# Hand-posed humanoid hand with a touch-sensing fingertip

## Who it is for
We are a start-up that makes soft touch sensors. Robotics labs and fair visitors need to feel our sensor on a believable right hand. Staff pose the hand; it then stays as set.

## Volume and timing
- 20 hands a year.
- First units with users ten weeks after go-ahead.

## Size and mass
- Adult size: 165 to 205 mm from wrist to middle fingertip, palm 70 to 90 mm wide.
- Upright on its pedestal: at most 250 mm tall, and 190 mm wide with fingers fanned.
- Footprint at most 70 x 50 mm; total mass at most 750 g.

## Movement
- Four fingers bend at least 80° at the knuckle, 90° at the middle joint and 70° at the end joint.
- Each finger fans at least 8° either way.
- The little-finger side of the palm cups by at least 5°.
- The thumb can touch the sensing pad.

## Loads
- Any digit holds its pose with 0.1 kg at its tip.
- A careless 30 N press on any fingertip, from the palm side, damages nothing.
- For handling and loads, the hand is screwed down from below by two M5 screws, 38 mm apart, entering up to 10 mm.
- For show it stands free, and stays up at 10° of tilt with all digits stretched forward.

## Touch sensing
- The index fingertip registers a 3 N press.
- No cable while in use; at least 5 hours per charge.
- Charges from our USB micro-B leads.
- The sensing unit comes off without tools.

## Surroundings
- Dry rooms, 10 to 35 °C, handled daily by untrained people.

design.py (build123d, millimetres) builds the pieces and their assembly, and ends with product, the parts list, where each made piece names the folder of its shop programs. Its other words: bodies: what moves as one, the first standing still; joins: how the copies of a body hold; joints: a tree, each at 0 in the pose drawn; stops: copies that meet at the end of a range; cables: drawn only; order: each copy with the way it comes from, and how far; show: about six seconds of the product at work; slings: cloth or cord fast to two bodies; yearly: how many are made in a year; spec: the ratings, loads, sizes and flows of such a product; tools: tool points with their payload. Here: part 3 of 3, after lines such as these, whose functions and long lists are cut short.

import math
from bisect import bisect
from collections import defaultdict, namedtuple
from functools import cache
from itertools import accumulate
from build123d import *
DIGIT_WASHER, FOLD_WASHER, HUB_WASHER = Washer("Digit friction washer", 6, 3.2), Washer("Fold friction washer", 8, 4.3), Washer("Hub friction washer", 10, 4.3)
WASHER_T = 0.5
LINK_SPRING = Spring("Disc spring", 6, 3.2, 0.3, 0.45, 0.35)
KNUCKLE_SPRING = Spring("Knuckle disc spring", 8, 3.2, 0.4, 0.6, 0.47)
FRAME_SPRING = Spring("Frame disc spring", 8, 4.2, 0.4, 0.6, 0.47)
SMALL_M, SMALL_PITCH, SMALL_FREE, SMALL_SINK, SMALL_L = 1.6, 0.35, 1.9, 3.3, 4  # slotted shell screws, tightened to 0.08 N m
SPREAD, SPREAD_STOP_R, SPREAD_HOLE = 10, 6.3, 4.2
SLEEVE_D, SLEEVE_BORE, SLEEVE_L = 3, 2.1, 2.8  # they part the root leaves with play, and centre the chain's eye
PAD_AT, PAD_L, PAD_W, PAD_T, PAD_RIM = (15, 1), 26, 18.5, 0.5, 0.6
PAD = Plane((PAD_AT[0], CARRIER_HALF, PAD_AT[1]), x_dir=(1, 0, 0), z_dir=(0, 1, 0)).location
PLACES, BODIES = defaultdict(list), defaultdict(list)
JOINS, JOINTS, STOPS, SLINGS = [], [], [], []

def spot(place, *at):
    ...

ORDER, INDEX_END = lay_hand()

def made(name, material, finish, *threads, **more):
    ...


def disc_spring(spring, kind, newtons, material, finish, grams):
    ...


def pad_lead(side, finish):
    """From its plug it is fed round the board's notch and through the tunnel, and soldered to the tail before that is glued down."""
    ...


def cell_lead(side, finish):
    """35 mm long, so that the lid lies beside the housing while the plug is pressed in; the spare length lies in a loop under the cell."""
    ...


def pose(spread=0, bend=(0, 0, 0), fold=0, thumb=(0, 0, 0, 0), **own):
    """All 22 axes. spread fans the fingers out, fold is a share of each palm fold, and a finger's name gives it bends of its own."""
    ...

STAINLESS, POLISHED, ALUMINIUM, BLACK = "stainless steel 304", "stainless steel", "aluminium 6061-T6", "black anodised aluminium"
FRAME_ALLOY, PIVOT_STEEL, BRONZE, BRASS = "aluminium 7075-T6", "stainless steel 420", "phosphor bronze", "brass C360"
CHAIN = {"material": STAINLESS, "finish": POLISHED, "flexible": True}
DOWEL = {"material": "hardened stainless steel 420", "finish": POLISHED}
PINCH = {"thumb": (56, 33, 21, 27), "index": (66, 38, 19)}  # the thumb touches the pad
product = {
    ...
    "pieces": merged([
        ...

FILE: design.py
        made("Pad foam", "foam", "#8a8683 foam"),
        made("Pad tail", "FR4", "#b8611f plastic"),
        made("Sensor board", "FR4", "green"),
        disc_spring(LINK_SPRING, "disc spring", 110, "stainless spring steel 301", POLISHED, 0.05),
        disc_spring(KNUCKLE_SPRING, "disc spring", 185, "spring steel 51CrV4", "blackened steel", 0.13),
        disc_spring(FRAME_SPRING, "disc spring DIN 2093 A,", 210, "spring steel 51CrV4", "blackened steel", 0.11),
        {"Cell": {"bought": "lithium polymer pouch cell 501417, 3.7 V, 90 mAh, with protection board and 10k NTC thermistor (B 3950), three 35 mm leads and plug", "material": "foil pouch, lithium polymer", "finish": "silver foil", "grams": 2.4},
         "Cell tape": {"bought": "double-sided foam tape 12 x 12 x 0.5", "material": "foam", "finish": "white foam", "grams": 0.02},
         **{washer.name: {"bought": f"bronze washer {washer.bore} x {washer.d} x {WASHER_T}, chamfered", "material": BRONZE, "finish": "bronze", "grams": grams}
            for washer, grams in ((DIGIT_WASHER, 0.08), (FOLD_WASHER, 0.15), (HUB_WASHER, 0.27))},
         "Finger chain": {"bought": "stainless ball chain 1.5 mm, with split eyes 28 apart", "grams": 0.2, **CHAIN},
         "Thumb chain": {"bought": "stainless ball chain 1.5 mm, with split eyes 13.8 apart", "grams": 0.1, **CHAIN},
         "Sleeve": {"bought": f"spacer sleeve {SLEEVE_BORE} x {SLEEVE_D} x {SLEEVE_L}, stainless", "material": STAINLESS, "finish": POLISHED, "grams": 0.08},
         **{f"Dowel 2 x {length}": {"bought": f"hardened dowel pin ISO 8734, 2 m6 x {length}", "grams": round(0.024 * length, 2), **DOWEL} for length in (6, 8, 10, 12, 16)},
         "Dowel 3 x 8": {"bought": "ISO2338 3x8"},
         "Shell screw, thread lock": {"bought": "spectacle screw M1.6 x 4, head 2.5, slotted, stainless", "material": STAINLESS, "finish": POLISHED, "grams": 0.09,
                                      "threads": [{"male": True, "d": SMALL_M, "pitch": SMALL_PITCH, "from": [0, 0, 0], "to": [0, 0, -SMALL_L]}]},
         "Cover screw, thread lock": {"bought": "ISO4762 M1.6x10", "finish": "blackened steel"},
         "Frame screw, thread lock": {"bought": "ISO4762 M2x6"},
         "Wrist screw": {"bought": "ISO4762 M3x8"},
         "Base bolt": {"bought": "ISO10642 M6x25"}}]),
    "bodies": dict(BODIES),
    "joins": JOINS,
    "joints": JOINTS,
    "stops": STOPS,
    "slings": SLINGS,
    # The hand has no motor: friction holds each axis, and no wire crosses a joint. Rails of the touch module
    #   VBUS 5 V, 60 mA: USB socket J1 -> charger U3, which feeds the load past the cell
    #   VBAT 3.7 V, 44 mA in or 15 mA out: cell -> red and black lead -> socket J2 -> U3
    #   the cell's own thermistor -> yellow lead -> J2 -> U3, which charges only from 3 to 47 C and for five hours at most, with the switch on or off
    #   VSYS 3.7 to 4.4 V, 15 mA: U3 -> slide switch SW1 -> regulator U4
    #   +3V3, 15 mA: radio and controller U1, capacitance converter U2
    #   pad: each electrode's lug -> its contact and track on the tail -> white and blue lead -> socket J3 -> U2 -> I2C -> U1
    "cables": [cell_lead(-2, "red plastic"), cell_lead(0, "yellow plastic"), cell_lead(2, "black plastic"), pad_lead(-1, "white plastic"), pad_lead(1, "blue plastic")],
    "order": ORDER,
    "show": [
        {"move": pose(spread=SPREAD), "seconds": 0.6},
        {"move": pose(spread=5, bend=(15, 15, 10), **PINCH), "seconds": 1.4},
        {"move": pose(spread=5, bend=(70, 90, 65), fold=1, **PINCH), "seconds": 1.2},
        {"move": pose(spread=5, index=(10, 60, 45)), "seconds": 1.2},
        {"move": pose(spread=SPREAD, thumb=(85, 32, 38, 55)), "seconds": 1},
        {"move": pose(), "seconds": 0.8}],
    "tools": [{"on": "Pad electrode-2", "at": spot(INDEX_END * PAD, 0, 0, 3 * PAD_T), "payload_kg": 0.1}],
    "spec": {"grams": 600, "size": [153, None, 227], "volts": 3.7, "watts": 0.05, "run_hours": 5, "mates": [["Base plate-1", "M5"]]},
}
